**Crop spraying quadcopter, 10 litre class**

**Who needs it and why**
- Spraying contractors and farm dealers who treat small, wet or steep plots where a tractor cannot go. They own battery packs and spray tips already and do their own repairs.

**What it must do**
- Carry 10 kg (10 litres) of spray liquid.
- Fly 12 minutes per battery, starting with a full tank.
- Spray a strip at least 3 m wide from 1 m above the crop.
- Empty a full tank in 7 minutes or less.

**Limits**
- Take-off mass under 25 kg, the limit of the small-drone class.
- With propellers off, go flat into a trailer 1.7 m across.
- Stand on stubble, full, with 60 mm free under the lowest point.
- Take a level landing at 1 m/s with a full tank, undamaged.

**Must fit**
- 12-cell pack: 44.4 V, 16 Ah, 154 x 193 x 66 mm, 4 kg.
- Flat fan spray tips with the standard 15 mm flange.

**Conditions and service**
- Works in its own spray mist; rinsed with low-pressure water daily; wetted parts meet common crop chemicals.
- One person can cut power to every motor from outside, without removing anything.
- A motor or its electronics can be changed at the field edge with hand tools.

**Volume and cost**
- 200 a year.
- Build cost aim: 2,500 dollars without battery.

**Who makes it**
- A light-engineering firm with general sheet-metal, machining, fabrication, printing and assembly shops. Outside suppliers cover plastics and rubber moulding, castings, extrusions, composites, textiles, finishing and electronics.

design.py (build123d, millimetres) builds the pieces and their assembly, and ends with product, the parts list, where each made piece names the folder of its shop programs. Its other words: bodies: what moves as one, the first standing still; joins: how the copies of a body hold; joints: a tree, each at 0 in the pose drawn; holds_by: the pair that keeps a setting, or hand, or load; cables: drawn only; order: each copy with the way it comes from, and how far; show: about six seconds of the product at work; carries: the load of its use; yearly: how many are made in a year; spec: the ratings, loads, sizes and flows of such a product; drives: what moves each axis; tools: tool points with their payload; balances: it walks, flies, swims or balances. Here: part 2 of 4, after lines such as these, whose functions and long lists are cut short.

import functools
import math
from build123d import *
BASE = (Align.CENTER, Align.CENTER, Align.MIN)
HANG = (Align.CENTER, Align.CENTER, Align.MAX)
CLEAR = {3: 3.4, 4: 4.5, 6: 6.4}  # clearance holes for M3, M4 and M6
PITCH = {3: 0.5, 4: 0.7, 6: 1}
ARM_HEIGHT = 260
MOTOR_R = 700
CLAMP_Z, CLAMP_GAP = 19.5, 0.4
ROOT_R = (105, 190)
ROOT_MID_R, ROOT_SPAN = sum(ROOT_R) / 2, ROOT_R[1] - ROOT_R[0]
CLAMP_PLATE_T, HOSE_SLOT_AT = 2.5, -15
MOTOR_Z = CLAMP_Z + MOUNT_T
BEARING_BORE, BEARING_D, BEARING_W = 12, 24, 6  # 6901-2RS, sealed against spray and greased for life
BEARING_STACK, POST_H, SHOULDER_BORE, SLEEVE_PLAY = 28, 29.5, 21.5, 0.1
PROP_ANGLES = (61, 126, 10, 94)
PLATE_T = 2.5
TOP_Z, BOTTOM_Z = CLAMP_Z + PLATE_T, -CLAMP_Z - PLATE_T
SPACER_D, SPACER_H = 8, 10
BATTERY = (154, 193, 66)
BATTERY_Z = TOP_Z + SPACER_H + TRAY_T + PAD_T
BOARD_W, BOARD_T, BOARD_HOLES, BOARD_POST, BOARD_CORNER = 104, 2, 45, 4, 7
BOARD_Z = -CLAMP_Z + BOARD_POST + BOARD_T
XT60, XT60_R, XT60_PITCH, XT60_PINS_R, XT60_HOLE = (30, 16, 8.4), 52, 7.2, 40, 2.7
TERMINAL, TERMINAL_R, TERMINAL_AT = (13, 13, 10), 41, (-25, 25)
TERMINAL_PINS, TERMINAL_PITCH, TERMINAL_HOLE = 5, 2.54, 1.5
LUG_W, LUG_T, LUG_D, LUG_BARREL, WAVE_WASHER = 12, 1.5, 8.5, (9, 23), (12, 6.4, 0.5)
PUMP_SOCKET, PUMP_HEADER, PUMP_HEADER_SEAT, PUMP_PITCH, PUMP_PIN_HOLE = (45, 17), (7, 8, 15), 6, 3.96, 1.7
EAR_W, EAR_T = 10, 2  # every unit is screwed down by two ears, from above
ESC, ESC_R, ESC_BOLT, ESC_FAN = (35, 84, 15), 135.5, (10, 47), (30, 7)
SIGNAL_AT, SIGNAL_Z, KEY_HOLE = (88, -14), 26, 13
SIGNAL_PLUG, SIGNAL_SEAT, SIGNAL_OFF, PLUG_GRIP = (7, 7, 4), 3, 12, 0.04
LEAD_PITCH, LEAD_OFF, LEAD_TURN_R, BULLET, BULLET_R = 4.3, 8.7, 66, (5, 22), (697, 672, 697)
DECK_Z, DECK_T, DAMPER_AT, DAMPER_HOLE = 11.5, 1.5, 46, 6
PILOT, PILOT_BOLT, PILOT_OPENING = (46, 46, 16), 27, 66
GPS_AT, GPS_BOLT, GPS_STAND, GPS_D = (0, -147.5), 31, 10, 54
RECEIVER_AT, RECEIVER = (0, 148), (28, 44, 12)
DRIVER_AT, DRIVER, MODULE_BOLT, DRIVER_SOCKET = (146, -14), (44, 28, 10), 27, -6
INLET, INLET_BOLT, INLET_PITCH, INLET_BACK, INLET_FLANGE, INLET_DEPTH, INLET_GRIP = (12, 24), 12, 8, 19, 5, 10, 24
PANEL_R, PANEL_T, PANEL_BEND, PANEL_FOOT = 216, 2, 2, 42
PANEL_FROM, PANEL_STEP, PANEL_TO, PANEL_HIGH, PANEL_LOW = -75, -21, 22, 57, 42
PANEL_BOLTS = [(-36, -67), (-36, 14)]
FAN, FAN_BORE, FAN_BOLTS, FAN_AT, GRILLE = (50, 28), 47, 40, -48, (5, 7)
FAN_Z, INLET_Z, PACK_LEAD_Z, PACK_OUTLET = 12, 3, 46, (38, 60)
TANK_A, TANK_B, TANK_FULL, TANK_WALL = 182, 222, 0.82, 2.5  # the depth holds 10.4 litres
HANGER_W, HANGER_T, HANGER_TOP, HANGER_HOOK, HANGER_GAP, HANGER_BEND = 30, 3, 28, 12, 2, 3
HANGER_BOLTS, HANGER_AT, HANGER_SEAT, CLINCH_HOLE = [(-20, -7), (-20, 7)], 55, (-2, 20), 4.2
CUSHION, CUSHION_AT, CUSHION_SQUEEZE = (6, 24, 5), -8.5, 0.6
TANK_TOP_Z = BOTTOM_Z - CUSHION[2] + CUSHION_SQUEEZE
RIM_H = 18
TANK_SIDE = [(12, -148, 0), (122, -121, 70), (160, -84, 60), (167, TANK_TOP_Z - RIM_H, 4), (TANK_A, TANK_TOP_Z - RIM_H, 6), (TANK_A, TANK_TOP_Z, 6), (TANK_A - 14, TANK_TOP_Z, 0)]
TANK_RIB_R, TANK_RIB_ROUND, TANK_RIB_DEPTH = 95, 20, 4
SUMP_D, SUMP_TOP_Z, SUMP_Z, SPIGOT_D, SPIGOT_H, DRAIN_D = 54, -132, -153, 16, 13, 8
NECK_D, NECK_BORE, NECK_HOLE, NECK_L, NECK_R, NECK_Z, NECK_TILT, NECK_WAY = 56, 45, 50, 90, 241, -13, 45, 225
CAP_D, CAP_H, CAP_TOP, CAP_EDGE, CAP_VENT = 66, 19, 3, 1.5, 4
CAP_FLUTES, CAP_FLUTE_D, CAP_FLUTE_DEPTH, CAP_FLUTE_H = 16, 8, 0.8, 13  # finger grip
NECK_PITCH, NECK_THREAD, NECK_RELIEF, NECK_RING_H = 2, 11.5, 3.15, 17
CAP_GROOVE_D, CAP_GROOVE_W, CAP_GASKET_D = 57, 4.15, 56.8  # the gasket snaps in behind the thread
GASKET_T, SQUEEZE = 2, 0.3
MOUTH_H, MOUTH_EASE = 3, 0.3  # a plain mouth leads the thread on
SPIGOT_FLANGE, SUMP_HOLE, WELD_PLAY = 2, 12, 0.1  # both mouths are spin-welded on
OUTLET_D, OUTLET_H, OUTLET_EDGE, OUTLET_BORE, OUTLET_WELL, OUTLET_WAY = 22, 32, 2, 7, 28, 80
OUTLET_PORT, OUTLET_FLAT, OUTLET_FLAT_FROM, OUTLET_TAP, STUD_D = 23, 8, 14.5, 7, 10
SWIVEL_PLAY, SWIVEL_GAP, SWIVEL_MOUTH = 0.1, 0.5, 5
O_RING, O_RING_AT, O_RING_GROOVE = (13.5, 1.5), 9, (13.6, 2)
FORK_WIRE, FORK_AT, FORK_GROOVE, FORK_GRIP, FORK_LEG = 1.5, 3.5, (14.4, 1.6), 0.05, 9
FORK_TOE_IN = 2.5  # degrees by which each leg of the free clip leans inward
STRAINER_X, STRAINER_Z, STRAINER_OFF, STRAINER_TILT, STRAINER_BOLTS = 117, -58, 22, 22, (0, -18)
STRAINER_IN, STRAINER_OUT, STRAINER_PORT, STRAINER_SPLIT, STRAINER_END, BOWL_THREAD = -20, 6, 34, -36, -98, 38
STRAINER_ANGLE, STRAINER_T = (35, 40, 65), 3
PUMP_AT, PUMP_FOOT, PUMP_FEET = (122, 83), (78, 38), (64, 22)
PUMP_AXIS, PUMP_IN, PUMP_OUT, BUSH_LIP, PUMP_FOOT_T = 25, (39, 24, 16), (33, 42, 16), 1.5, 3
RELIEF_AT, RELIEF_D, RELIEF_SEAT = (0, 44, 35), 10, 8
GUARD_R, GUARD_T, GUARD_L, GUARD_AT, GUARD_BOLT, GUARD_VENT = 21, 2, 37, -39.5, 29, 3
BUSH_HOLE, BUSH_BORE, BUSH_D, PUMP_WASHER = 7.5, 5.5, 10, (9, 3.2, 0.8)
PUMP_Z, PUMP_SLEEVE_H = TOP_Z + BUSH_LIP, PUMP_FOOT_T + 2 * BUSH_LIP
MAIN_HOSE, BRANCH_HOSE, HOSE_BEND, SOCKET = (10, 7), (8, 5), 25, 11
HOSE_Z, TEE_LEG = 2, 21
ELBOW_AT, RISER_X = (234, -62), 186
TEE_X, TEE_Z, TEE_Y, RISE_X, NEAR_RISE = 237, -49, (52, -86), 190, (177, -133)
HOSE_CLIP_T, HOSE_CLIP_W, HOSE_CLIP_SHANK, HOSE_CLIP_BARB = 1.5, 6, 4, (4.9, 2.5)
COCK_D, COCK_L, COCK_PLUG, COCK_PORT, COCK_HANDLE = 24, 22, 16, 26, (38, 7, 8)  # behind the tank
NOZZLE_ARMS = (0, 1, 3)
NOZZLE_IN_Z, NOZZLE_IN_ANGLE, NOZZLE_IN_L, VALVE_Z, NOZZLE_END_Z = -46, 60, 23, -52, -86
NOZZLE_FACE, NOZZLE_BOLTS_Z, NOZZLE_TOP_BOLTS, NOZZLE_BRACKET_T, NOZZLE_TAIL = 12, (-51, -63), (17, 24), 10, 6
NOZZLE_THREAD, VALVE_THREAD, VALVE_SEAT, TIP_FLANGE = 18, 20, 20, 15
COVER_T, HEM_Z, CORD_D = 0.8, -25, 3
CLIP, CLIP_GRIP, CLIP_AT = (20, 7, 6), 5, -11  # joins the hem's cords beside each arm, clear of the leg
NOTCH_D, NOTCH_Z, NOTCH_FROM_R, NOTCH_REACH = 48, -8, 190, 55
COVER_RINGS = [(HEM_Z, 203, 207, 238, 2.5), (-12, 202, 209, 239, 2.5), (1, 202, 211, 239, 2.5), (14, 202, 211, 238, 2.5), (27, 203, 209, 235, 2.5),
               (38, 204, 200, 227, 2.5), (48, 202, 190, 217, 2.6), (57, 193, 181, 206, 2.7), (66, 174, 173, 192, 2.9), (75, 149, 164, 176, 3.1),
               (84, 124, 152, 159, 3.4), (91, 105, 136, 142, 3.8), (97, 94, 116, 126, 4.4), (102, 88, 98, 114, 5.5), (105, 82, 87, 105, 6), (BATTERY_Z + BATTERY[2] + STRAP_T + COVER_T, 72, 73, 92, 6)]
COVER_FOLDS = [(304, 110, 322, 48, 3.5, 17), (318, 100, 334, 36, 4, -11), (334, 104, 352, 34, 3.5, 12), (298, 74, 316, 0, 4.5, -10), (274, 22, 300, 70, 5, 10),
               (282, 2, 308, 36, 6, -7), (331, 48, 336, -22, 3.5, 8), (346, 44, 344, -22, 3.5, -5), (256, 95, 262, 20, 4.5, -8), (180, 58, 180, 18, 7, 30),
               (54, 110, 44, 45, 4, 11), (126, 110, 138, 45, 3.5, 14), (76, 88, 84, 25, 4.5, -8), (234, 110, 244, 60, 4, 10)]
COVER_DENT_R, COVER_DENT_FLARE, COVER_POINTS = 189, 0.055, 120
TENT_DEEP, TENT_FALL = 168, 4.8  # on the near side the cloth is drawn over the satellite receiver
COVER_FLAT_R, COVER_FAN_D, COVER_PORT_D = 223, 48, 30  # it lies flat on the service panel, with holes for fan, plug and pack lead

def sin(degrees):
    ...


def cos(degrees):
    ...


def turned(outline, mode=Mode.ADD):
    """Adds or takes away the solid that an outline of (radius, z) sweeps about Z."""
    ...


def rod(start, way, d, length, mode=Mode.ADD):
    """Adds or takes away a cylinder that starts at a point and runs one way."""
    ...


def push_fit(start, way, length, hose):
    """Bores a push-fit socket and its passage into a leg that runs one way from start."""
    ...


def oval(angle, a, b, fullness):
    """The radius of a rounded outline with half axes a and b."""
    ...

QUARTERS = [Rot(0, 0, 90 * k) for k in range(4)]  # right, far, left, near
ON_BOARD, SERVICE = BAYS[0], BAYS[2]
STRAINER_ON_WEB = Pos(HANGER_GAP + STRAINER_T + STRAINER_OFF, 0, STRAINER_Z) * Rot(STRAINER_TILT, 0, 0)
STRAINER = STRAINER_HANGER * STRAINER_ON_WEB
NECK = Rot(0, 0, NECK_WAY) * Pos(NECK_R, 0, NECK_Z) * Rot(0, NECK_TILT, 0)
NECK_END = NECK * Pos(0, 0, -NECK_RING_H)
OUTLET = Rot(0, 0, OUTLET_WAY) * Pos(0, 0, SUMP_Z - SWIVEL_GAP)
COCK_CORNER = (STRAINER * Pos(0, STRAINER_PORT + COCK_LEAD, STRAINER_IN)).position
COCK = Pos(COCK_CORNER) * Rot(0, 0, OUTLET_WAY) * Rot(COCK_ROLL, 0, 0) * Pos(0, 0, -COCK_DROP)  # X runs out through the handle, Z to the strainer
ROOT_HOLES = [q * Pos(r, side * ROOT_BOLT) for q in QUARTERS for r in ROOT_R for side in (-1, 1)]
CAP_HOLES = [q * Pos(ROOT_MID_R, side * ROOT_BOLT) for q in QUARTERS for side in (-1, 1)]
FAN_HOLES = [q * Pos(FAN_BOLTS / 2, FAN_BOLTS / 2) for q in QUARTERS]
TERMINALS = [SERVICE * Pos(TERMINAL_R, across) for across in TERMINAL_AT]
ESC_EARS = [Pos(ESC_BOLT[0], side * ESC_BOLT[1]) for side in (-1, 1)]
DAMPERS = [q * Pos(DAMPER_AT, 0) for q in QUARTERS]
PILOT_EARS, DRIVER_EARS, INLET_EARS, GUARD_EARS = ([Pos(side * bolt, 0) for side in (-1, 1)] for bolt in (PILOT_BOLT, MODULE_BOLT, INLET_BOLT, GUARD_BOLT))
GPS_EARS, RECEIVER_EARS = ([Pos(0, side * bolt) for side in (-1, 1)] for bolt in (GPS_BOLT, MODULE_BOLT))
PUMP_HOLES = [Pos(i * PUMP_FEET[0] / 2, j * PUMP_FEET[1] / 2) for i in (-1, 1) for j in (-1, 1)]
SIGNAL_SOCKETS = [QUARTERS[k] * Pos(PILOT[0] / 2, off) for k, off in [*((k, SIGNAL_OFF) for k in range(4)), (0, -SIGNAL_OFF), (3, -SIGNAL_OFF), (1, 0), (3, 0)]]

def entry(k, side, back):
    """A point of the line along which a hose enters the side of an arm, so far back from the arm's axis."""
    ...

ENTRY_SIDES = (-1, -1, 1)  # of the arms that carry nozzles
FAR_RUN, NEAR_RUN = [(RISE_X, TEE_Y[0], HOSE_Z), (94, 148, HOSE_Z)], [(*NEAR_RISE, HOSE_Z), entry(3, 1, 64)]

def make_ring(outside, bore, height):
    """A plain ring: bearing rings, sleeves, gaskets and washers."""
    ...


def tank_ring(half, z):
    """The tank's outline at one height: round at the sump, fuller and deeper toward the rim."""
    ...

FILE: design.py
@functools.cache
def tank_body(wall):
    """The tank's outer body, or with a wall the room inside it: one loft for each line and arc of its side."""
    with BuildSketch() as side:
        Polygon(*[row[:2] for row in TANK_SIDE], (TANK_SIDE[0][0], TANK_TOP_Z), align=None)
        for x, z, radius in TANK_SIDE[1:-1]:
            fillet(side.vertices().sort_by_distance((x, z, 0))[0], radius)
    bands = []
    for edge in side.edges().filter_by(lambda e: e.center().X > TANK_SIDE[0][0] + 1 and e.center().Y < TANK_TOP_Z - 0.01):
        shares = (0, 1 / 3, 2 / 3, 1) if edge.geom_type == GeomType.CIRCLE else (0, 1)
        up = 1 if (edge @ 1 - edge @ 0).dot(Vector(0.001, 1)) > 0 else -1
        points = [edge @ share + (edge % share).rotate(Axis.Z, 90) * up * wall for share in shares[::up]]
        bands.append([tank_ring(point.X, point.Y) for point in points])
    bands.sort(key=lambda rings: rings[0].bounding_box().min.Z + rings[-1].bounding_box().min.Z)
    skin = [face for rings in bands for face in Shell.make_loft(rings, ruled=len(rings) == 2).faces()]
    floor = SUMP_Z + SPIGOT_FLANGE
    flare = (SUMP_D - OUTLET_D) / 2 / (SUMP_TOP_Z - floor)
    inset = wall * math.hypot(1, flare)
    with BuildPart() as body:
        add(Solid(Shell([Face(bands[0][0]), *skin, Face(bands[-1][-1])])).fix())
        with Locations((0, 0, TANK_TOP_Z + TANK_RIB_ROUND - TANK_RIB_DEPTH)):
            Torus(TANK_RIB_R, TANK_RIB_ROUND + wall, mode=Mode.SUBTRACT)
        for q in QUARTERS:  # a shallower rib runs out under each arm
            rod((q * Pos(TANK_RIB_R, 0, TANK_TOP_Z + TANK_RIB_ROUND - TANK_RIB_DEPTH + 1)).position, Plane(q).x_dir, 2 * (TANK_RIB_ROUND + wall), TANK_B, Mode.SUBTRACT)
        turned([(0, SUMP_TOP_Z), (SUMP_D / 2 - inset, SUMP_TOP_Z), (OUTLET_D / 2 - inset + wall * flare, floor + wall), (0, floor + wall)])
        with BuildSketch(Plane(NECK * Rot(90, 0, 0))) as neck:
            with Locations((0, -NECK_RING_H - wall)):
                Rectangle(NECK_D / 2 - wall, NECK_L - NECK_RING_H + NECK_D / 2 - 2 * wall, align=(Align.MIN, Align.MAX))
            fillet(neck.vertices().group_by(Axis.X)[-1].sort_by(Axis.Y)[0], NECK_D / 2 - wall - 1)
        revolve(axis=Axis(NECK.position, Plane(NECK).z_dir))
    return body.part


def make_tank():
    """Its origin lies above it, where the arm axes cross."""
    with BuildPart() as tank:
        add(tank_body(0))
        add(tank_body(TANK_WALL), mode=Mode.SUBTRACT)
        rod((0, 0, SUMP_Z + SPIGOT_FLANGE), (0, 0, 1), SUMP_HOLE, 2 * TANK_WALL, Mode.SUBTRACT)
        with Locations(NECK_END):
            Cylinder(NECK_HOLE / 2, 2 * TANK_WALL, align=HANG, mode=Mode.SUBTRACT)
    return tank.part


NECK_OUTSIDE = [(NECK_D / 2 - 1.2, 0), (NECK_D / 2, -1.2), (NECK_D / 2, -NECK_RING_H)]
SPIGOT_OUTSIDE = [(SPIGOT_D / 2 - 0.9, -SPIGOT_H), (SPIGOT_D / 2, 0.9 - SPIGOT_H), (SPIGOT_D / 2, 0), (OUTLET_D / 2, 0), (OUTLET_D / 2, SPIGOT_FLANGE)]
NECK_CORE = NECK_D - 1.5 * NECK_PITCH  # the thread's relief
SPIGOT_GROOVES = [(FORK_AT, *FORK_GROOVE), (O_RING_AT, *O_RING_GROOVE)]


def make_neck_ring():
    """Carries the filler cap's thread; its pilot centres it in the tank for welding."""
    pilot, end = (NECK_HOLE - WELD_PLAY) / 2, -NECK_RING_H - TANK_WALL
    with BuildPart() as ring:
        turned([(NECK_BORE / 2, 0), *NECK_OUTSIDE, (pilot, -NECK_RING_H), (pilot, end), (NECK_BORE / 2, end)])
        with Locations((0, 0, -NECK_THREAD)):
            add(make_ring(NECK_D, NECK_CORE, NECK_RELIEF), rotation=(180, 0, 0), mode=Mode.SUBTRACT)
    return ring.part


def make_drain_spigot():
    """Grooved for the outlet fitting's clip and O-ring; its origin is under its flange."""
    pilot, end = (SUMP_HOLE - WELD_PLAY) / 2, SPIGOT_FLANGE + TANK_WALL
    with BuildPart() as spigot:
        turned([(DRAIN_D / 2, -SPIGOT_H), *SPIGOT_OUTSIDE, (pilot, SPIGOT_FLANGE), (pilot, end), (DRAIN_D / 2, end)])
        for at, root, width in SPIGOT_GROOVES:
            with Locations((0, 0, -at - width / 2)):
                add(make_ring(SPIGOT_D, root, width), mode=Mode.SUBTRACT)
    return spigot.part


CAP_FLUTE_CENTRES = [Rot(0, 0, 360 * k / CAP_FLUTES) * Pos(CAP_D / 2 + CAP_FLUTE_D / 2 - CAP_FLUTE_DEPTH, 0) for k in range(CAP_FLUTES)]


def make_filler_cap():
    """Its origin is the seat of its gasket."""
    with BuildPart() as cap:
        turned([(CAP_VENT / 2, CAP_TOP), (CAP_D / 2 - CAP_EDGE, CAP_TOP), (CAP_D / 2, CAP_TOP - CAP_EDGE), (CAP_D / 2, CAP_TOP - CAP_H), (NECK_D / 2, CAP_TOP - CAP_H), (NECK_D / 2, 0), (CAP_VENT / 2, 0)])
        rod((0, 0, CAP_TOP - CAP_H), (0, 0, 1), NECK_D + 2 * MOUTH_EASE, MOUTH_H, Mode.SUBTRACT)
        rod((0, 0, 0), (0, 0, -1), CAP_GROOVE_D, CAP_GROOVE_W, Mode.SUBTRACT)
        with Locations((0, 0, CAP_TOP)), Locations(*CAP_FLUTE_CENTRES):
            Cylinder(CAP_FLUTE_D / 2, CAP_FLUTE_H, align=HANG, mode=Mode.SUBTRACT)
    return cap.part


def make_cap_gasket():
    return make_ring(CAP_GASKET_D, NECK_BORE, GASKET_T)


def make_vent_valve():
    """A duckbill that lets air in as the tank drains"""
    with BuildPart() as valve:
        turned([(0.8, CAP_TOP + 0.8), (3.5, CAP_TOP + 0.8), (3.5, CAP_TOP), (CAP_VENT / 2, CAP_TOP), (CAP_VENT / 2, 0), (2.6, 0), (2.6, -0.8), (0.8, -6), (0.3, -6), (0.8, -2)])
    return valve.part


OUTLET_SEAT, SWIVEL_R, FORK_Y = SPIGOT_H, (SPIGOT_D + SWIVEL_PLAY) / 2, (FORK_GROOVE[0] + FORK_WIRE) / 2 - FORK_GRIP
OUTLET_INSIDE = [(SWIVEL_R + MOUTH_EASE, 0), (SWIVEL_R + MOUTH_EASE, -SWIVEL_MOUTH), (SWIVEL_R, -SWIVEL_MOUTH - 1), (SWIVEL_R, -OUTLET_SEAT)]
FORK_HOLES = [(FORK_LEG, side * FORK_Y, SWIVEL_GAP - FORK_AT) for side in (-1, 1)]


def make_outlet_fitting():
    """Swivels on the sump's spigot, so that it faces its hose; its side port is M10 x 1."""
    with BuildPart() as fitting:
        Cylinder(OUTLET_D / 2, OUTLET_H, align=HANG)
        chamfer(fitting.edges().sort_by(Axis.Z)[0], OUTLET_EDGE)
        turned([(0, 0), *OUTLET_INSIDE, (0, -OUTLET_SEAT)], Mode.SUBTRACT)
        for at in FORK_HOLES:
            rod(at, (-1, 0, 0), FORK_GROOVE[1], OUTLET_D, Mode.SUBTRACT)
        Cylinder(OUTLET_BORE / 2, OUTLET_WELL, align=HANG, mode=Mode.SUBTRACT)
        with Locations((OUTLET_FLAT, 0, -OUTLET_FLAT_FROM)):
            Box(OUTLET_D, OUTLET_D, OUTLET_H, align=(Align.MIN, Align.CENTER, Align.MAX), mode=Mode.SUBTRACT)
        rod((OUTLET_FLAT, 0, -OUTLET_PORT), (-1, 0, 0), STUD_D, OUTLET_TAP, Mode.SUBTRACT)
        rod((OUTLET_FLAT, 0, -OUTLET_PORT), (-1, 0, 0), STUD_D - 1, OUTLET_TAP + 2, Mode.SUBTRACT)
    return fitting.part


def make_outlet_o_ring():
    with BuildPart() as ring:
        Torus(sum(O_RING) / 2, O_RING[1] / 2)
    return ring.part


def make_fork_clip():
    """Drawn free: the fitting's holes spread its legs, which spring on their walls and on the root of the spigot's groove"""
    tip, along = FORK_Y - 2 * FORK_LEG * math.tan(math.radians(FORK_TOE_IN)), (cos(FORK_TOE_IN), -sin(FORK_TOE_IN), 0)
    with BuildPart() as clip:
        with BuildLine() as wire:
            Line((-FORK_LEG, -tip), (FORK_LEG, -FORK_Y))
            TangentArc((FORK_LEG, -FORK_Y), (FORK_LEG, FORK_Y), tangent=along)
            Line((FORK_LEG, FORK_Y), (-FORK_LEG, tip))
        with BuildSketch(Plane(origin=(-FORK_LEG, -tip, 0), z_dir=along)):
            Circle(FORK_WIRE / 2)
        sweep(path=wire.wire())
    return clip.part


def make_hose_stud():
    with BuildPart() as stud:
        Cylinder(STUD_D / 2, 5, align=HANG)
        with BuildSketch():
            RegularPolygon(7, 6, major_radius=False, rotation=30)
        extrude(amount=5)
        Cylinder(6.8, 16, align=BASE)
        push_fit((0, 0, -5), (0, 0, 1), 21, MAIN_HOSE)
    return stud.part


HANGER_INSIDE = PLATE_T + RIM_H + 2 * (CUSHION[2] - CUSHION_SQUEEZE)


def make_tank_hanger():
    """A channel that hooks over the bottom plate and takes the rim between two rubber cushions."""
    inner, outer, low = HANGER_GAP, HANGER_GAP + HANGER_T, -HANGER_T - HANGER_INSIDE
    outline = [(-HANGER_TOP, 0), (-HANGER_TOP, -HANGER_T), (inner, -HANGER_T), (inner, low), (-HANGER_HOOK, low), (-HANGER_HOOK, low - HANGER_T), (outer, low - HANGER_T), (outer, 0)]
    with BuildPart() as hanger:
        with BuildSketch(Plane.XZ) as side:
            Polygon(*outline, align=None)
            for k in (2, 3, 6, 7):
                fillet(side.vertices().sort_by_distance((*outline[k], 0))[0], HANGER_BEND + HANGER_T * (k > 3))
        extrude(amount=HANGER_W / 2, both=True)
        with Locations(*HANGER_BOLTS):
            Cylinder(CLEAR[3] / 2, HANGER_T, align=HANG, mode=Mode.SUBTRACT)
    return hanger.part


def make_tank_cushion():
    with BuildPart() as cushion:
        with BuildSketch():
            RectangleRounded(*CUSHION[:2], 1)
        extrude(amount=CUSHION[2])
    return cushion.part


ANGLE_ON_RIM = Pos(HANGER_GAP + STRAINER_T, 0, 0) * Rot(0, 180, 0)
ANGLE_TAPS = [(ANGLE_ON_RIM.inverse() * Pos(*at)).position for at in HANGER_BOLTS]
ANGLE_HOLES = [(ANGLE_ON_RIM.inverse() * Pos(0, 0, -BOTTOM_Z) * STRAINER_ON_WEB * Pos(-STRAINER_OFF, 0, h)).position for h in STRAINER_BOLTS]


def make_strainer_bracket():
    """A length of stock angle; its origin is on its outer corner"""
    flange, length, web = STRAINER_ANGLE
    with BuildPart() as bracket:
        Box(flange, length, STRAINER_T, align=(Align.MIN, Align.CENTER, Align.MIN))
        Box(STRAINER_T, length, web, align=(Align.MIN, Align.CENTER, Align.MIN))
        for at in ANGLE_TAPS:
            rod(at, (0, 0, 1), 3, STRAINER_T, Mode.SUBTRACT)
        for at in ANGLE_HOLES:
            rod(at, (1, 0, 0), CLEAR[4], STRAINER_T, Mode.SUBTRACT)
    return bracket.part


# ---------------------------------------------------------------- strainer, pump, hoses and nozzles

def make_cock_body():
    """The tank's liquid enters along X, and leaves up to the strainer or down to the ground; a hose pushed into that port siphons the tank dry"""
    ports = [(-1, 0, 0), (0, 0, 1), (0, 0, -1)]
    with BuildPart() as body:
        Cylinder(COCK_D / 2, COCK_L, rotation=(0, 90, 0))
        fillet(body.edges().filter_by(GeomType.CIRCLE), 2)
        for port in ports:
            rod((0, 0, 0), port, MAIN_HOSE[0] + 5, COCK_PORT)
        for port in ports:
            push_fit((0, 0, 0), port, COCK_PORT, MAIN_HOSE)
        rod((-COCK_PLUG / 2, 0, 0), (1, 0, 0), COCK_PLUG, COCK_L, Mode.SUBTRACT)
    return body.part


def make_cock_plug():
    """As drawn it sprays; a quarter turn shuts, a half turn drains. Its seals' drag keeps it where it is set"""
    with BuildPart() as plug:
        rod((-COCK_PLUG / 2, 0, 0), (1, 0, 0), COCK_PLUG, (COCK_PLUG + COCK_L) / 2 + 3)
        with BuildSketch(Plane.YZ.offset(COCK_L / 2 + 3)):
            SlotOverall(*COCK_HANDLE[:2], rotation=90)
            with Locations((0, COCK_HANDLE[0] / 2 - COCK_HANDLE[1])):  # it points to the open port
                RegularPolygon(COCK_HANDLE[1], 3, rotation=90)
        extrude(amount=COCK_HANDLE[2])
        rod((MAIN_HOSE[1] / 2 + 1, 0, 0), (-1, 0, 0), MAIN_HOSE[1] + 1, COCK_PLUG, Mode.SUBTRACT)
        rod((0, 0, 0), (0, 0, 1), MAIN_HOSE[1], COCK_PLUG, Mode.SUBTRACT)
    return plug.part


def make_strainer_head():
    """Liquid enters round the screen and leaves from inside it."""
    with BuildPart() as head:
        turned([(0, 20), (9, 20), (12, 17), (21, -14), (21.5, STRAINER_SPLIT), (BOWL_THREAD / 2, STRAINER_SPLIT), (BOWL_THREAD / 2, STRAINER_SPLIT - 10), (0, STRAINER_SPLIT - 10)])
        with Locations((-STRAINER_OFF, 0, sum(STRAINER_BOLTS) / 2)):
            Box(14, 12, 30, align=(Align.MIN, Align.CENTER, Align.CENTER))
        rod((0, 0, STRAINER_IN), (0, 1, 0), 16, STRAINER_PORT)
        rod((0, 0, STRAINER_OUT), (0, -1, 0), 16, STRAINER_PORT)
        turned([(0, STRAINER_OUT + 4), (5, STRAINER_OUT + 4), (5, -9), (8, -9), (8, -13), (12.5, -13), (12.5, -26), (16, -32), (16, STRAINER_SPLIT - 10), (0, STRAINER_SPLIT - 10)], Mode.SUBTRACT)
        push_fit((0, 0, STRAINER_IN), (0, 1, 0), STRAINER_PORT, MAIN_HOSE)
        push_fit((0, 0, STRAINER_OUT), (0, -1, 0), STRAINER_PORT, MAIN_HOSE)
        for h in STRAINER_BOLTS:
            rod((-STRAINER_OFF, 0, h), (1, 0, 0), 4, 8, Mode.SUBTRACT)
    return head.part


def make_strainer_bowl():
    with BuildPart() as bowl:
        turned([(BOWL_THREAD / 2, STRAINER_SPLIT), (22, STRAINER_SPLIT), (23.5, STRAINER_END + 3), (21, STRAINER_END), (0, STRAINER_END), (0, STRAINER_END + 3),
                (20.5, STRAINER_END + 3), (BOWL_THREAD / 2, STRAINER_SPLIT - 12)])
        with Locations((0, 0, STRAINER_END + 4)), PolarLocations(23, 8):  # grip ribs
            Box(2.4, 2.5, 24, align=BASE)
    return bowl.part


def make_strainer_screen():
    with BuildPart() as screen:
        rod((0, 0, -9), (0, 0, -1), 16, -9 - STRAINER_END - 3)
        Hole(6.5)
        with Locations((0, 0, -58)), PolarLocations(7, 6):
            Box(4, 3, 60, mode=Mode.SUBTRACT)
    return screen.part


def make_hose_tie():
    """A hook-and-loop tie round the strainer's outlet, its end hanging."""
    with BuildPart() as tie:
        Cylinder(9.2, 9, rotation=(90, 0, 0))
        with BuildSketch(Plane.YZ.offset(8)):
            Polygon((4.5, 0), (-4.5, 0), (-42, -56), (-37, -60), align=None)
        extrude(amount=1.2)
        Cylinder(8, 9, rotation=(90, 0, 0), mode=Mode.SUBTRACT)
    return tie.part


def make_pump_body():
    """Foot, stator, crankcase and valve head; the wall between crankcase and head is the diaphragm"""
    on_axis = lambda y: (0, y, PUMP_AXIS)
    with BuildPart() as pump:
        with BuildSketch():
            RectangleRounded(*PUMP_FOOT, 6)
        extrude(amount=PUMP_FOOT_T)
        Box(26, 30, 10, align=BASE)
        rod(on_axis(-20), (0, 1, 0), 49, 32)
        rod(on_axis(12), (0, 1, 0), 47, 26)
        rod(on_axis(-20), (0, -1, 0), 14, 6)
        rod(on_axis(-26), (0, -1, 0), 30, 22)
        rod((0, *PUMP_IN[1:]), (1, 0, 0), 16, PUMP_IN[0])
        rod((-8, *PUMP_OUT[1:]), (1, 0, 0), 16, PUMP_OUT[0] + 8)
        rod(RELIEF_AT, (0, -1, 0), 16, 10)
        rod(on_axis(-14), (0, 1, 0), 42, 24, Mode.SUBTRACT)
        rod(on_axis(-50), (0, 1, 0), 5.1, 40, Mode.SUBTRACT)
        rod(on_axis(14), (0, 1, 0), 34, 18, Mode.SUBTRACT)
        push_fit((0, *PUMP_IN[1:]), (1, 0, 0), PUMP_IN[0], MAIN_HOSE)
        push_fit((-4, *PUMP_OUT[1:]), (1, 0, 0), PUMP_OUT[0] + 4, MAIN_HOSE)
        rod((0, *PUMP_OUT[1:]), (0, -1, 0), 6, 12, Mode.SUBTRACT)
        rod(RELIEF_AT, (0, -1, 0), RELIEF_D, RELIEF_SEAT, Mode.SUBTRACT)
        rod(RELIEF_AT, (0, -1, 0), 4, 14, Mode.SUBTRACT)
        with Locations(*PUMP_HOLES):
            Cylinder(BUSH_HOLE / 2, PUMP_FOOT_T, align=BASE, mode=Mode.SUBTRACT)
    return pump.part


def make_pump_rotor():
    """Magnet can, shaft and eccentric along Z"""
    with BuildPart() as rotor:
        turned([(0, -54), (16, -54), (18, -52), (18, -22), (15.4, -22), (15.4, -48.2), (2.5, -48.2), (2.5, -13.8), (6, -13.8), (6, -8), (0, -8)])
        with Locations((1.5, 0, -8)):
            Cylinder(11, 8, align=BASE)
        with Locations((0, 0, -54)), PolarLocations(10, 6):
            Cylinder(2.5, 6, align=BASE, mode=Mode.SUBTRACT)
    return rotor.part


def make_relief_valve():
    """The pump head's bypass: above 4 bar it lets liquid back to the suction side."""
    with BuildPart() as valve:
        Cylinder(RELIEF_D / 2, RELIEF_SEAT, align=HANG)
        with BuildSketch():
            RegularPolygon(6.5, 6, major_radius=False)
        extrude(amount=4)
        Cylinder(5, 10, align=BASE)
    return valve.part


def make_pump_guard():
    """A vented hood that keeps cloth, leads and fingers off the pump's turning can"""
    axis, outside = BUSH_LIP + PUMP_AXIS, GUARD_R + GUARD_T
    with BuildPart() as guard:
        add_ears(GUARD_EARS)
        for radius, end, mode in ((outside, 0, Mode.ADD), (GUARD_R, GUARD_T, Mode.SUBTRACT)):
            with BuildSketch(Plane.XZ.offset(GUARD_L / 2 - end)):
                Rectangle(2 * radius, axis, align=(Align.CENTER, Align.MIN))
                with Locations((0, axis)):
                    Circle(radius)
            extrude(amount=-GUARD_L, mode=mode)
        with BuildSketch(Plane.XZ.offset(GUARD_L / 2)):
            with Locations((0, axis - GUARD_VENT)), GridLocations(2 * GUARD_VENT, 0, 5, 1):
                SlotOverall(1.5 * GUARD_R, GUARD_VENT, rotation=90)
        extrude(amount=-GUARD_T, mode=Mode.SUBTRACT)
    return guard.part

def make_hose_clip():
    """A stand-off with a ring for the hose; its split barb snaps under the bottom plate"""
    height = CLAMP_Z + HOSE_Z
    with BuildPart() as clip:
        Cylinder(HOSE_CLIP_SHANK / 2, PLATE_T, align=HANG)
        with Locations((0, 0, -PLATE_T)):
            Cone(HOSE_CLIP_SHANK / 2 - 0.5, HOSE_CLIP_BARB[0] / 2, HOSE_CLIP_BARB[1], align=HANG)
        Box(HOSE_CLIP_W, HOSE_CLIP_T, HOSE_CLIP_W, align=HANG, mode=Mode.SUBTRACT)
        Cylinder(HOSE_CLIP_W, HOSE_CLIP_T, align=BASE)
        Cylinder(HOSE_CLIP_W / 3, height, align=BASE)
        for d, mode in ((BRANCH_HOSE[0] + 2 * HOSE_CLIP_T, Mode.ADD), (BRANCH_HOSE[0], Mode.SUBTRACT)):
            rod((-HOSE_CLIP_W / 2, 0, height), (1, 0, 0), d, HOSE_CLIP_W, mode)
        with Locations((0, 0, height)):
            Box(HOSE_CLIP_W, 0.75 * BRANCH_HOSE[0], BRANCH_HOSE[0], align=BASE, mode=Mode.SUBTRACT)
    return clip.part


def make_panel_grommet(hole, bore, outside, panel, lip):
    """Its origin is the panel's underside."""
    with BuildPart() as grommet:
        turned([(bore / 2, -lip), (outside / 2, -lip), (outside / 2, 0), (hole / 2, 0), (hole / 2, panel), (outside / 2, panel), (outside / 2, panel + lip), (bore / 2, panel + lip)])
    return grommet.part


def make_fitting(*legs):
    """A push-fit tee or elbow, from the way and the hose of each leg."""
    with BuildPart() as fitting:
        Box(13, 13, 13)
        fillet(fitting.edges(), 3)
        for way, hose in legs:
            rod((0, 0, 0), way, 12, TEE_LEG - 12)
            rod(Vector(way) * (TEE_LEG - 13), way, hose[0] + 5, 11)
            rod(Vector(way) * (TEE_LEG - 2), way, hose[0] + 3, 2)
        Box(7.4, 7.4, 7.4, mode=Mode.SUBTRACT)
        for way, hose in legs:
            push_fit((0, 0, 0), way, TEE_LEG, hose)
    return fitting.part


def make_hose(corners, hose):
    """A hose as it is laid, from its first corner."""
    with BuildPart() as tube:
        with BuildLine() as path:
            points = [Vector(c) - Vector(corners[0]) for c in corners]
            for (a, way), (b, next_way) in zip(laid := bends(points, HOSE_BEND), laid[1:]):
                Line(a, b) if (way - next_way).length < 1e-6 else TangentArc(a, b, tangent=way)
        with BuildSketch(Plane(origin=(0, 0, 0), z_dir=points[1])):
            Circle(hose[0] / 2)
            Circle(hose[1] / 2, mode=Mode.SUBTRACT)
        sweep(path=path.wire())
    return tube.part


def bends(corners, radius):
    """The points and ways at which a line through the corners enters and leaves each bend."""
    corners = [Vector(c) for c in corners]
    ways = [(b - a).normalized() for a, b in zip(corners, corners[1:])]
    out = [(corners[0], ways[0])]
    for corner, before, after in zip(corners[1:], ways, ways[1:]):
        reach = radius * math.tan(math.radians(before.get_angle(after)) / 2)
        out += [(corner - before * reach, before), (corner + after * reach, after)] if reach > 0.01 else [(corner, after)]
    return out + [(corners[-1], ways[-1])]


NOZZLE_WAY = Vector(-cos(NOZZLE_IN_ANGLE), 0, sin(NOZZLE_IN_ANGLE))


def make_nozzle_body():
    """Liquid reaches the ring round the valve seat, lifts the diaphragm, and goes down through the seat. Heights are from the arm axis."""
    inlet = (0, 0, NOZZLE_IN_Z)
    with BuildPart() as body:
        turned([(0, -27), (4, -27), (4, -31), (10, -36), (10, -66), (8, -71), (8, -76), (NOZZLE_THREAD / 2, -76), (NOZZLE_THREAD / 2, NOZZLE_END_Z), (0, NOZZLE_END_Z)])
        rod(inlet, NOZZLE_WAY, 13, NOZZLE_IN_L)
        rod((0, 0, VALVE_Z), (0, -1, 0), VALVE_THREAD - 1, 12)
        rod((0, -12, VALVE_Z), (0, -1, 0), VALVE_THREAD, VALVE_SEAT - 12)
        for z in NOZZLE_BOLTS_Z:
            rod((0, 0, z), (1, 0, 0), 8, NOZZLE_FACE)
        push_fit(inlet, NOZZLE_WAY, NOZZLE_IN_L, BRANCH_HOSE)
        rod((0, -VALVE_SEAT, VALVE_Z), (0, 1, 0), 16.5, 4, Mode.SUBTRACT)
        rod((0, 1 - VALVE_SEAT, VALVE_Z), (0, 1, 0), 6.5, 3)
        rod((0, 2, NOZZLE_IN_Z), (0, -1, 0), 3.5, VALVE_SEAT, Mode.SUBTRACT)
        rod((0, 0, VALVE_Z), (0, -1, 0), 3.5, VALVE_SEAT, Mode.SUBTRACT)
        rod((0, 0, VALVE_Z + 2), (0, 0, -1), 4, 30, Mode.SUBTRACT)
        rod((0, 0, NOZZLE_END_Z), (0, 0, 1), 11, 17, Mode.SUBTRACT)
        for z in NOZZLE_BOLTS_Z:
            rod((NOZZLE_FACE, 0, z), (-1, 0, 0), 3, 6.5, Mode.SUBTRACT)
    return body.part


def make_drip_valve():
    """A cap with its sprung diaphragm inside; it opens at 0.7 bar and stands open while spraying. Backed off a turn, it bleeds the line and primes the pump."""
    with BuildPart() as valve:
        turned([(VALVE_THREAD / 2, -7), (13, -7), (13, 7), (10, 13), (0, 13), (0, 10), (7, 10), (7, 1), (0, 1), (0, 0), (VALVE_THREAD / 2, 0)])
        with Locations((0, 0, -7)), PolarLocations(13, 10):
            Cylinder(1, 13, align=BASE)
        rod((0, 0, 9), (0, 0, 1), 1.5, 5, Mode.SUBTRACT)
    return valve.part


def make_nozzle_screen():
    with BuildPart() as screen:
        turned([(3, -1), (TIP_FLANGE / 2, -1), (TIP_FLANGE / 2, 0), (4, 0), (4, 14), (0, 14), (0, 13), (3, 13)])
        with Locations((0, 0, 7)), PolarLocations(3.5, 4):
            Box(3, 2, 10, mode=Mode.SUBTRACT)
    return screen.part


def make_spray_tip():
    """Flat fan, 110 degrees, 0.57 L/min at 2.76 bar."""
    with BuildPart() as tip:
        turned([(3, 0), (TIP_FLANGE / 2, 0), (TIP_FLANGE / 2, -2.5), (6, -2.5), (6, -10.5), (4, -13.3), (0.55, -13.3), (0.55, -10), (3, -7)])
        with BuildSketch(Plane.YZ):
            Polygon((0, -11), (-1, -14), (1, -14), align=None)
        extrude(amount=7, both=True, mode=Mode.SUBTRACT)
    return tip.part


TIP_Z = NOZZLE_END_Z - 1 - GASKET_T + SQUEEZE


def make_nozzle_cap():
    """Its origin is the shoulder that bears on the tip's flange."""
    with BuildPart() as cap:
        turned([(NOZZLE_THREAD / 2, 15), (12, 15), (13.5, 13), (13.5, -3), (10, -9), (6.2, -9), (6.2, 0), (TIP_FLANGE / 2 + 0.1, 0), (TIP_FLANGE / 2 + 0.1, 4.6), (NOZZLE_THREAD / 2, 4.6)])
        with BuildSketch(Plane.XZ) as wing:
            Polygon((9.5, -12), (18, -12), (18, 1), (12, 4), (12, -2), (9.5, -2), align=None)
            mirror(about=Plane.YZ)
        extrude(amount=3, both=True)
    return cap.part


NOZZLE_BRACKET_Z = -CLAMP_Z - CLAMP_PLATE_T
NOZZLE_BRACKET_TAP = 8


def nozzle_bracket_side():
    back, end = NOZZLE_FACE + NOZZLE_TAIL, NOZZLE_BOLTS_Z[1] - NOZZLE_BRACKET_Z - 7
    with BuildSketch(Plane.XZ) as side:
        Polygon((NOZZLE_FACE, 0), (NOZZLE_FACE, end), (back, end), (back, -23), (25, -23), (28.5, -12), (28.5, 0), align=None)
        fillet(side.vertices().sort_by_distance((back, -23, 0))[0], 3.5)
    return side.sketch


def make_nozzle_bracket():
    """Its origin is on the nozzle's axis, level with its top."""
    with BuildPart() as bracket:
        extrude(nozzle_bracket_side(), amount=NOZZLE_BRACKET_T / 2, both=True)
        for z in NOZZLE_BOLTS_Z:
            rod((NOZZLE_FACE, 0, z - NOZZLE_BRACKET_Z), (1, 0, 0), CLEAR[3], NOZZLE_TAIL, Mode.SUBTRACT)
        for x in NOZZLE_TOP_BOLTS:
            rod((x, 0, 0), (0, 0, -1), 3, NOZZLE_BRACKET_TAP, Mode.SUBTRACT)
            rod((x, 0, 0), (0, 0, -1), 3 - PITCH[3], NOZZLE_BRACKET_TAP + 1.5, Mode.SUBTRACT)
    return bracket.part


# ---------------------------------------------------------------- electrics

def make_distributor_board():
    with BuildPart() as board:
        with BuildSketch():
            RectangleRounded(BOARD_W, BOARD_W, BOARD_CORNER)
            with GridLocations(2 * BOARD_HOLES, 2 * BOARD_HOLES, 2, 2):
                Circle(1.6, mode=Mode.SUBTRACT)
            with PolarLocations(XT60_PINS_R, 4), GridLocations(0, XT60_PITCH, 1, 2):
                Circle(XT60_HOLE / 2, mode=Mode.SUBTRACT)
            with Locations(*[ON_BOARD.inverse() * t for t in TERMINALS]), GridLocations(TERMINAL_PITCH, TERMINAL_PITCH, TERMINAL_PINS, TERMINAL_PINS):
                Circle(TERMINAL_HOLE / 2, mode=Mode.SUBTRACT)
            with Locations(PUMP_SOCKET), GridLocations(0, PUMP_PITCH, 1, 2):
                Circle(PUMP_PIN_HOLE / 2, mode=Mode.SUBTRACT)
        extrude(amount=BOARD_T)
    return board.part


def make_board_post():
    with BuildPart() as post:
        Cylinder(3, BOARD_POST, align=BASE)
        Hole(CLEAR[3] / 2)
    return post.part


def add_ears(ears):
    """Adds a foot that runs from one screw to the other."""
    with BuildSketch() as foot:
        SlotCenterPoint((ears[0].position + ears[1].position) / 2, ears[1].position, EAR_W)
        with Locations(*ears):
            Circle(CLEAR[3] / 2, mode=Mode.SUBTRACT)
    extrude(foot.sketch, amount=EAR_T)


def make_module(size, ears=(), corner=3):
    """A cased or potted unit."""
    with BuildPart() as module:
        with BuildSketch():
            RectangleRounded(*size[:2], corner)
        extrude(amount=size[2])
        chamfer(module.edges().group_by(Axis.Z)[-1], 0.6)
        if ears:
            add_ears(ears)
    return module.part


def make_battery_terminal():
    with BuildPart() as terminal:
        add(make_module(TERMINAL, corner=1))
        Hole(3)
    return terminal.part


def make_cable_lug():
    """Crimped on its lead and sleeved."""
    with BuildPart() as lug:
        with BuildSketch():
            Circle(LUG_W / 2)
            Rectangle(LUG_BARREL[0] + 2, LUG_D - 2, align=(Align.MIN, Align.CENTER))
            Circle(CLEAR[6] / 2, mode=Mode.SUBTRACT)
        extrude(amount=LUG_T)
        rod((LUG_BARREL[0], 0, LUG_D / 2 - 0.5), (1, 0, 0), LUG_D, LUG_BARREL[1] - LUG_BARREL[0])
    return lug.part


def add_fan(side, depth, bore, top=0):
    """Adds an axial fan under a height: frame, hub and blades, which are drawn as one"""
    with BuildSketch(Plane.XY.offset(top)) as frame:
        RectangleRounded(side, side, side / 12)
        Circle(bore / 2, mode=Mode.SUBTRACT)
        Circle(bore / 4)
    extrude(frame.sketch, amount=-depth)
    with Locations((0, 0, top - depth / 2)), PolarLocations(0.37 * bore, 5):
        Box(0.3 * bore, 0.8, 0.7 * depth, rotation=(30, 0, 0))


def make_intake_fan():
    """Blows outside air through the bays; it leaves all round between the hem and the tank."""
    with BuildPart() as fan:
        add_fan(*FAN, FAN_BORE)
        with Locations(*FAN_HOLES):
            Hole(1.5)
    return fan.part


def panel_foot():
    with BuildSketch() as foot:
        with Locations((-PANEL_FOOT, PANEL_FROM)):
            Rectangle(PANEL_FOOT - PANEL_T - PANEL_BEND, PANEL_TO - PANEL_FROM, align=(Align.MIN, Align.MIN))
        fillet(foot.vertices().group_by(Axis.X)[0], 4)
        with Locations(*PANEL_BOLTS):
            Circle(CLEAR[3] / 2, mode=Mode.SUBTRACT)
    return foot.sketch


def panel_wall():
    """As seen from outside, with heights from the foot's underside."""
    knee = PANEL_T + PANEL_BEND
    with BuildSketch() as wall:
        Polygon((PANEL_FROM, knee), (PANEL_TO, knee), (PANEL_TO, PANEL_LOW), (PANEL_STEP, PANEL_LOW), (PANEL_STEP, PANEL_HIGH), (PANEL_FROM, PANEL_HIGH), align=None)
        fillet(wall.vertices().filter_by(lambda v: v.Y > knee + 1), 5)
        with Locations((FAN_AT, CLAMP_Z + FAN_Z)):
            for n in range(-3, 3):  # the grille keeps fingers out
                with Locations(((n + 0.5) * GRILLE[1], 0)):
                    SlotOverall(round(2 * math.sqrt((FAN_BORE / 2) ** 2 - ((n + 0.5) * GRILLE[1]) ** 2)) - 2, GRILLE[0], rotation=90, mode=Mode.SUBTRACT)
            with Locations(*FAN_HOLES):
                Circle(CLEAR[3] / 2, mode=Mode.SUBTRACT)
        with Locations((0, CLAMP_Z + INLET_Z)):
            RectangleRounded(INLET[1] + 0.6, INLET[0] + 0.6, 3.3, mode=Mode.SUBTRACT)
            with GridLocations(0, 2 * INLET_BOLT, 1, 2):
                Circle(CLEAR[3] / 2, mode=Mode.SUBTRACT)
    return wall.sketch


def make_service_panel():
    """Its origin is under its outer face."""
    knee = PANEL_T + PANEL_BEND
    with BuildPart() as panel:
        extrude(panel_foot(), amount=PANEL_T)
        with BuildSketch(Plane.YZ.offset(-knee)):
            with Locations((PANEL_FROM, 0)):
                Rectangle(PANEL_TO - PANEL_FROM, PANEL_T, align=(Align.MIN, Align.MIN))
        revolve(axis=Axis((-knee, 0, knee), (0, -1, 0)), revolution_arc=90)
        extrude(Plane.YZ * panel_wall(), amount=-PANEL_T)
    return panel.part


DRIVER_INLET = Pos(DRIVER_SOCKET, PUMP_HEADER_SEAT - DRIVER[1] / 2, DRIVER[2] / 2) * Rot(90, 0, 0) * Rot(0, 0, 90)


def make_pump_plug():
    return make_module(PUMP_HEADER, corner=0.8)


def make_pump_controller():
    with BuildPart() as controller:
        add(make_module(DRIVER, DRIVER_EARS))
        with BuildSketch(DRIVER_INLET):
            RectangleRounded(PUMP_HEADER[0] - PLUG_GRIP, PUMP_HEADER[1], 0.8)
        extrude(amount=PUMP_HEADER_SEAT, mode=Mode.SUBTRACT)
    return controller.part


def signal_key(grip=0):
    with BuildSketch(Plane.YZ) as key:
        Rectangle(SIGNAL_PLUG[1] + grip, SIGNAL_PLUG[2])
        chamfer(key.vertices().group_by(Axis.Y)[0], 1)
    return key.sketch


def make_flight_controller():
    with BuildPart() as controller:
        add(make_module(PILOT, PILOT_EARS))
        for socket in SIGNAL_SOCKETS:
            extrude(Pos(0, 0, SIGNAL_Z - DECK_Z - DECK_T) * socket * signal_key(), amount=-SIGNAL_SEAT, mode=Mode.SUBTRACT)
    return controller.part


def make_signal_plug():
    """Its origin is the floor of its socket."""
    with BuildPart() as plug:
        extrude(signal_key(PLUG_GRIP), amount=SIGNAL_PLUG[0])
    return plug.part


def make_phase_plug():
    """A pair of bullets in their sleeves; they come out through the grommet, so that a motor is changed from outside."""
    with BuildPart() as plug:
        Cylinder(BULLET[0] / 2, BULLET[1], rotation=(0, 90, 0))
        chamfer(plug.edges().filter_by(GeomType.CIRCLE), 0.6)
    return plug.part


def make_motor_controller():
    with BuildPart() as controller:
        add(make_module(ESC, ESC_EARS))
        with Locations((0, 0, ESC[2])), GridLocations(4.5, 0, 7, 1):  # cooling fins
            Box(2.5, ESC[1] - 12, 3, align=HANG, mode=Mode.SUBTRACT)
        add_fan(*ESC_FAN, ESC_FAN[0] - 2, ESC[2] + ESC_FAN[1])
    return controller.part


def make_power_plug():
    """An XT60 socket with its keyed plug in it."""
    with BuildPart() as plug:
        Box(*XT60, align=BASE)
        chamfer(plug.edges().filter_by(Axis.X).group_by(Axis.Y)[0], 2.4)
        with Locations((4, 0, XT60[2])):
            Box(0.6, XT60[1], 0.6, align=HANG, mode=Mode.SUBTRACT)
    return plug.part


def make_controller_deck():
    with BuildPart() as deck:
        with BuildSketch() as outline:
            Rectangle(PILOT[0] + 4, PILOT[1] + 4)
            for way in (0, 90):
                SlotCenterToCenter(2 * DAMPER_AT, 16, rotation=way)
            fillet(outline.vertices().filter_by(lambda v: max(abs(v.X), abs(v.Y)) < PILOT[0] / 2 + 3), 5)
            with Locations(*DAMPERS):
                Circle(DAMPER_HOLE / 2, mode=Mode.SUBTRACT)
            with Locations(*PILOT_EARS):
                Circle(CLINCH_HOLE / 2, mode=Mode.SUBTRACT)
        extrude(amount=DECK_T)
    return deck.part


def make_damper():
    """A hollow silicone ball that buttons into the deck below and the top plate above."""
    neck, top = DAMPER_HOLE / 2, CLAMP_Z - DECK_Z
    with BuildPart() as damper:
        turned([(1.5, -1.2), (neck + 1, -1.2), (neck + 1, 0), (neck, 0), (neck, DECK_T), (4.5, DECK_T), (6, DECK_T + 2), (6, top - 2), (4.5, top), (neck, top),
                (neck, top + PLATE_T), (neck + 1, top + PLATE_T), (neck + 1, top + PLATE_T + 1.2), (1.5, top + PLATE_T + 1.2), (1.5, top - 1), (4.5, top - 2.5), (4.5, DECK_T + 2.5), (1.5, DECK_T + 1)])
    return damper.part


def make_satellite_receiver():
    """Its stand lifts the antenna level with the pack's top, and the compass away from the power leads."""
    top, radius = BATTERY_Z + BATTERY[2] - TOP_Z, GPS_D / 2
    with BuildPart() as gps:
        turned([(0, 0), (14, 0), (14, EAR_T), (GPS_STAND / 2, 4), (GPS_STAND / 2, top - 15), (radius, top - 15), (radius, top - 6), (radius - 5, top - 1), (0, top)])
        add_ears(GPS_EARS)
    return gps.part


def make_radio_receiver():
    with BuildPart() as receiver:
        add(make_module(RECEIVER, RECEIVER_EARS))
        for side in (-1, 1):  # aerials, up off the plate and square to each other
            rod((side * 8, RECEIVER[1] / 2 - 4, 8), (side, 0, 1), 2.5, 46)
    return receiver.part


def make_battery_socket():
    """Its origin is on the panel's inner face, and its mouth is flush with the outer one."""
    with BuildPart() as socket:
        with BuildSketch():
            RectangleRounded(INLET[0] + 4, INLET[1] + 4, 3)
            SlotCenterToCenter(2 * INLET_BOLT, EAR_W - 2)
            with Locations(*INLET_EARS):
                Circle(1.5, mode=Mode.SUBTRACT)
        extrude(amount=-INLET_FLANGE)
        with BuildSketch(Plane.XY.offset(PANEL_T)):
            RectangleRounded(*INLET, 3)
        extrude(amount=-PANEL_T - INLET_BACK)
        extrude(Pos(0, 0, PANEL_T) * plug_key(), amount=-INLET_DEPTH, mode=Mode.SUBTRACT)
    return socket.part


def plug_key(grip=0):
    with BuildSketch() as key:
        Rectangle(INLET[0] - 3 + grip, INLET[1] - 4)
        chamfer(key.vertices().group_by(Axis.Y)[0], 2.5)
    return key.sketch


def make_battery_plug():
    with BuildPart() as plug:
        extrude(plug_key(PLUG_GRIP), amount=-INLET_DEPTH)
        add(make_module((*INLET, INLET_GRIP)))
    return plug.part


# ---------------------------------------------------------------- cover

def cover_point(angle, ring):
    """The cloth over battery, pump, satellite receiver and plates, with its folds, the dent behind the filler cap and the flat on the service panel."""
    z, left, right, deep, fullness = ring
    half = right if cos(angle) > 0 else left
    radius = oval(angle, half, deep, fullness)
    if sin(angle) < 0:
        radius = max(radius, oval(angle, half, TENT_DEEP + TENT_FALL * math.sqrt(COVER_RINGS[-1][0] - z), 2))
    for from_angle, from_z, to_angle, to_z, width, depth in COVER_FOLDS:
        along = (z - from_z) / (to_z - from_z)
        if 0 < along < 1:
            off = (angle - from_angle - along * (to_angle - from_angle) + 180) % 360 - 180
            radius += depth * sin(180 * along) * math.exp(-(off / width) ** 2)
    dent = COVER_DENT_R + COVER_DENT_FLARE * (angle - NECK_WAY) ** 2
    flat = COVER_FLAT_R / max(cos(angle - SERVICE.orientation.Z), 0.1)
    radius = (radius ** -40 + dent ** -40 + flat ** -40) ** (-1 / 40)
    return Vector(radius * cos(angle), radius * sin(angle), z)


@functools.cache
def cover_body(wall):
    """The cover's outer body, or with a wall the room under it."""
    grid = [[cover_point(360 * k / COVER_POINTS, ring) for k in range(COVER_POINTS)] for ring in COVER_RINGS]
    wires = []
    for i, row in enumerate(grid):
        below, above, points = grid[max(i - 1, 0)], grid[min(i + 1, len(grid) - 1)], []
        for k, point in enumerate(row):
            point = point - (row[(k + 1) % COVER_POINTS] - row[k - 1]).cross(above[k] - below[k]).normalized() * wall
            points.append((point.X, point.Y, {0: HEM_Z - wall, len(grid) - 1: row[0].Z - wall}.get(i, point.Z)))
        wires.append(Wire([Edge.make_spline(points, periodic=True, parameters=list(range(COVER_POINTS + 1)))]))
    skin = [face for k in range(0, len(wires) - 1, 3) for face in Shell.make_loft(wires[k:k + 4]).faces()]
    return Solid(Shell([Face(wires[0]), *skin, Face(wires[-1])])).fix()


COVER_HOLES = [(q * Pos(NOTCH_FROM_R, 0, NOTCH_Z), NOTCH_D) for q in QUARTERS] + [
    (SERVICE * Pos(NOTCH_FROM_R, across, z), d) for across, z, d in ((FAN_AT, FAN_Z, COVER_FAN_D), (0, INLET_Z, COVER_PORT_D), (0, PACK_LEAD_Z, COVER_PORT_D))]


def make_cover():
    with BuildPart() as cover:
        add(cover_body(0))
        add(cover_body(COVER_T), mode=Mode.SUBTRACT)
        for place, d in COVER_HOLES:
            rod(place.position, Plane(place).x_dir, d, NOTCH_REACH, Mode.SUBTRACT)
    return cover.part


def hem_point(angle, off=CORD_D / 2):
    point = cover_point(angle, (HEM_Z + CORD_D / 2 + 0.5, *COVER_RINGS[0][1:]))
    return point + Vector(point.X, point.Y).normalized() * off


CLIPS = [Plane(origin=hem_point(at, CLIP[1] / 2 + 1), x_dir=hem_point(at + 3) - hem_point(at - 3), z_dir=(0, 0, 1)) for at in range(CLIP_AT, CLIP_AT + 360, 90)]
CORDS = ["First hem cord", "Second hem cord", "Third hem cord", "Fourth hem cord"]


def make_hem_cord(k):
    """Shock cord in the hem from one arm to the next; passed under the arms and clipped together, the four hold the cover down."""
    start, end = CLIPS[k], CLIPS[(k + 1) % 4]
    first, last = ([clip.origin + clip.x_dir * side * (CLIP[0] / 2 - depth) for depth in (CLIP_GRIP, 0)] for clip, side in ((start, 1), (end, -1)))
    with BuildPart() as cord:
        with BuildLine():
            Line(*first)
            Spline(first[1], *(hem_point(90 * k + CLIP_AT + angle) for angle in range(10, 81, 5)), last[1], tangents=[start.x_dir, end.x_dir])
            Line(*last[::-1])
        with BuildSketch(Plane(origin=first[0], z_dir=start.x_dir)):
            Circle(CORD_D / 2)
        sweep()
    return cord.part


def make_cord_clip():
    """A side-release clip, shut."""
    with BuildPart() as clip:
        Box(*CLIP)
        fillet(clip.edges().filter_by(Axis.X), 2)
        for side in (-1, 1):
            rod((side * CLIP[0] / 2, 0, 0), (-side, 0, 0), CORD_D - 0.1, CLIP_GRIP, Mode.SUBTRACT)
    return clip.part


# ---------------------------------------------------------------- screws and nuts

def make_screw(d, length, button=False):
    """ISO 4762, or ISO 7380 with a button head."""
    head, high, key = {(3, False): (5.5, 3, 2.5), (4, False): (7, 4, 3), (3, True): (5.7, 1.65, 2), (4, True): (7.6, 2.2, 2.5), (6, True): (10.5, 3.3, 4)}[d, button]
    crown = [(head / 2, 0.2 * high), (0.42 * head, 0.55 * high), (0.26 * head, high)] if button else [(head / 2, 0.9 * high), (0.45 * head, high)]
    with BuildPart() as screw:
        turned([(0, -length), (0.39 * d, -length), (d / 2, 0.12 * d - length), (d / 2, 0), (head / 2, 0), *crown, (0, high)])
        with BuildSketch(Plane.XY.offset(high)):
            RegularPolygon(key / 2, 6, major_radius=False)
        extrude(amount=-0.55 * high, mode=Mode.SUBTRACT)
    return screw.part


def make_lock_nut():
    with BuildPart() as nut:
        with BuildSketch():
            RegularPolygon(2.75, 6, major_radius=False)
        extrude(amount=2.4)
        Cylinder(2.6, 4, align=BASE)
        Hole(1.5)
    return nut.part


def make_clinch_nut():
    with BuildPart() as nut:
        turned([(1.5, -0.9), (CLINCH_HOLE / 2, -0.9), (CLINCH_HOLE / 2, 0), (3.15, 0), (3.15, 1.5), (1.5, 1.5)])
    return nut.part


def make_dowel(d, length):
    with BuildPart() as pin:
        Cylinder(d / 2, length, align=BASE)
        chamfer(pin.edges().filter_by(GeomType.CIRCLE), d / 10)
    return pin.part


# ---------------------------------------------------------------- hoses, as laid

def spot(place, x=0, y=0, z=0):
    return (place * Pos(x, y, z)).position


PUMP = Pos(*PUMP_AT, PUMP_Z)
ELBOW = Pos(ELBOW_AT[0], PUMP_AT[1] + PUMP_IN[1], ELBOW_AT[1])
SEATED = TEE_LEG - SOCKET  # where a hose ends in a tee or elbow
PUMP_INLET, PUMP_OUTLET = (spot(PUMP, port[0] - SOCKET, *port[1:]) for port in (PUMP_IN, PUMP_OUT))
FEED_X = PUMP_AT[0] + PUMP_OUT[0] + HOSE_BEND + 1
ARM_RUN = [(MOTOR_R - (HOSE_Z - NOZZLE_IN_Z) / math.tan(math.radians(NOZZLE_IN_ANGLE)), 0, HOSE_Z), Vector(MOTOR_R, 0, NOZZLE_IN_Z) + NOZZLE_WAY * (NOZZLE_IN_L - SOCKET)]
MAIN_HOSES = {
    "Suction hose": [spot(OUTLET, OUTLET_FLAT + 5, 0, -OUTLET_PORT), spot(OUTLET, 38, 0, -OUTLET_PORT), spot(OUTLET, 120, 0, 4), spot(COCK, -COCK_PORT - 8), spot(COCK, SOCKET - COCK_PORT)],
    "Cock hose": [spot(COCK, z=COCK_PORT - SOCKET), COCK_CORNER, spot(STRAINER, 0, STRAINER_PORT - SOCKET, STRAINER_IN)],
    "Strainer hose": [spot(STRAINER, 0, SOCKET - STRAINER_PORT, STRAINER_OUT), spot(STRAINER, 0, -STRAINER_PORT - 12, STRAINER_OUT), (215, 175, -48), spot(ELBOW, 0, 35), spot(ELBOW, 0, SEATED)],
    "Riser hose": [spot(ELBOW, -SEATED), (RISER_X, PUMP_INLET.Y, ELBOW_AT[1]), (RISER_X, PUMP_INLET.Y, PUMP_INLET.Z), PUMP_INLET],
    "Feed hose": [PUMP_OUTLET, (FEED_X, PUMP_OUTLET.Y, PUMP_OUTLET.Z), (FEED_X, PUMP_OUTLET.Y, TEE_Z), (TEE_X, PUMP_OUTLET.Y, TEE_Z), (TEE_X, TEE_Y[0] + SEATED, TEE_Z)],
}
ARM_RUNS = [[entry(k, side, 0), *(spot(QUARTERS[k], *point) for point in ARM_RUN)] for k, side in zip(NOZZLE_ARMS, ENTRY_SIDES)]
BRANCH_HOSES = {
    "Link hose": [(TEE_X, TEE_Y[0] - SEATED, TEE_Z), (TEE_X, TEE_Y[1] + SEATED, TEE_Z)],
    "Short arm hose": [(TEE_X - SEATED, TEE_Y[1], TEE_Z), (RISE_X, TEE_Y[1], TEE_Z), (RISE_X, TEE_Y[1], HOSE_Z), entry(0, -1, 52), *ARM_RUNS[0]],
    "Long arm hose": [(TEE_X - SEATED, TEE_Y[0], TEE_Z), (RISE_X, TEE_Y[0], TEE_Z), *FAR_RUN, entry(1, -1, 64), *ARM_RUNS[1]],
    "Near arm hose": [(TEE_X, TEE_Y[1] - SEATED, TEE_Z), (TEE_X, NEAR_RISE[1], TEE_Z), (*NEAR_RISE, TEE_Z), *NEAR_RUN, *ARM_RUNS[2]],
}
HOSES = {**MAIN_HOSES, **BRANCH_HOSES}

# ---------------------------------------------------------------- where each copy stands

HUB = Pos(0, 0, ARM_HEIGHT)
ARMS = [HUB * q for q in QUARTERS]
MOTORS = [a * Pos(MOTOR_R, 0, MOTOR_Z) for a in ARMS]
ROTORS = [Pos(m.position) * Rot(0, 0, angle) for m, angle in zip(MOTORS, PROP_ANGLES)]
NOZZLES = [ARMS[k] * Pos(MOTOR_R, 0, 0) for k in NOZZLE_ARMS]
UPPER = Location(Plane(origin=(0, 0, 0), x_dir=(0, 1, 0), z_dir=(1, 0, 0)))
FLIP = Rot(180, 0, 0)
LOWER = FLIP * UPPER
BEARINGS_AT = (BEARING_STACK - BEARING_W, 0)
TRAY_Z = TOP_Z + SPACER_H
CAP = HUB * NECK * Pos(0, 0, GASKET_T - SQUEEZE)
HANGER_Z, LUG_Z = HANGER_T - CLAMP_Z, BOARD_Z + TERMINAL[2]


def level(z, places):
    """The places, raised to a height over the arm axis."""
    return [HUB * Pos(0, 0, z) * (p if isinstance(p, Location) else Pos(*p)) for p in places]


def upward(places):
    return [p * FLIP for p in places]


PLACES = {
    "Bottom plate": level(BOTTOM_Z, [(0, 0)]),
    "Top plate": level(CLAMP_Z, [(0, 0)]),
    "Root saddle": [a * Pos(ROOT_MID_R, 0, 0) * LOWER for a in ARMS],
    "Root cap": [a * Pos(ROOT_MID_R, 0, 0) * UPPER for a in ARMS],
    "Locking pin": [a * Pos(ROOT_R[0], 0, -CLAMP_Z) for a in ARMS],
    "Saddle screw": upward(level(BOTTOM_Z, ROOT_HOLES)),
    "Root screw": level(TOP_Z, ROOT_HOLES),
    "Cap screw": level(CLAMP_Z, CAP_HOLES),
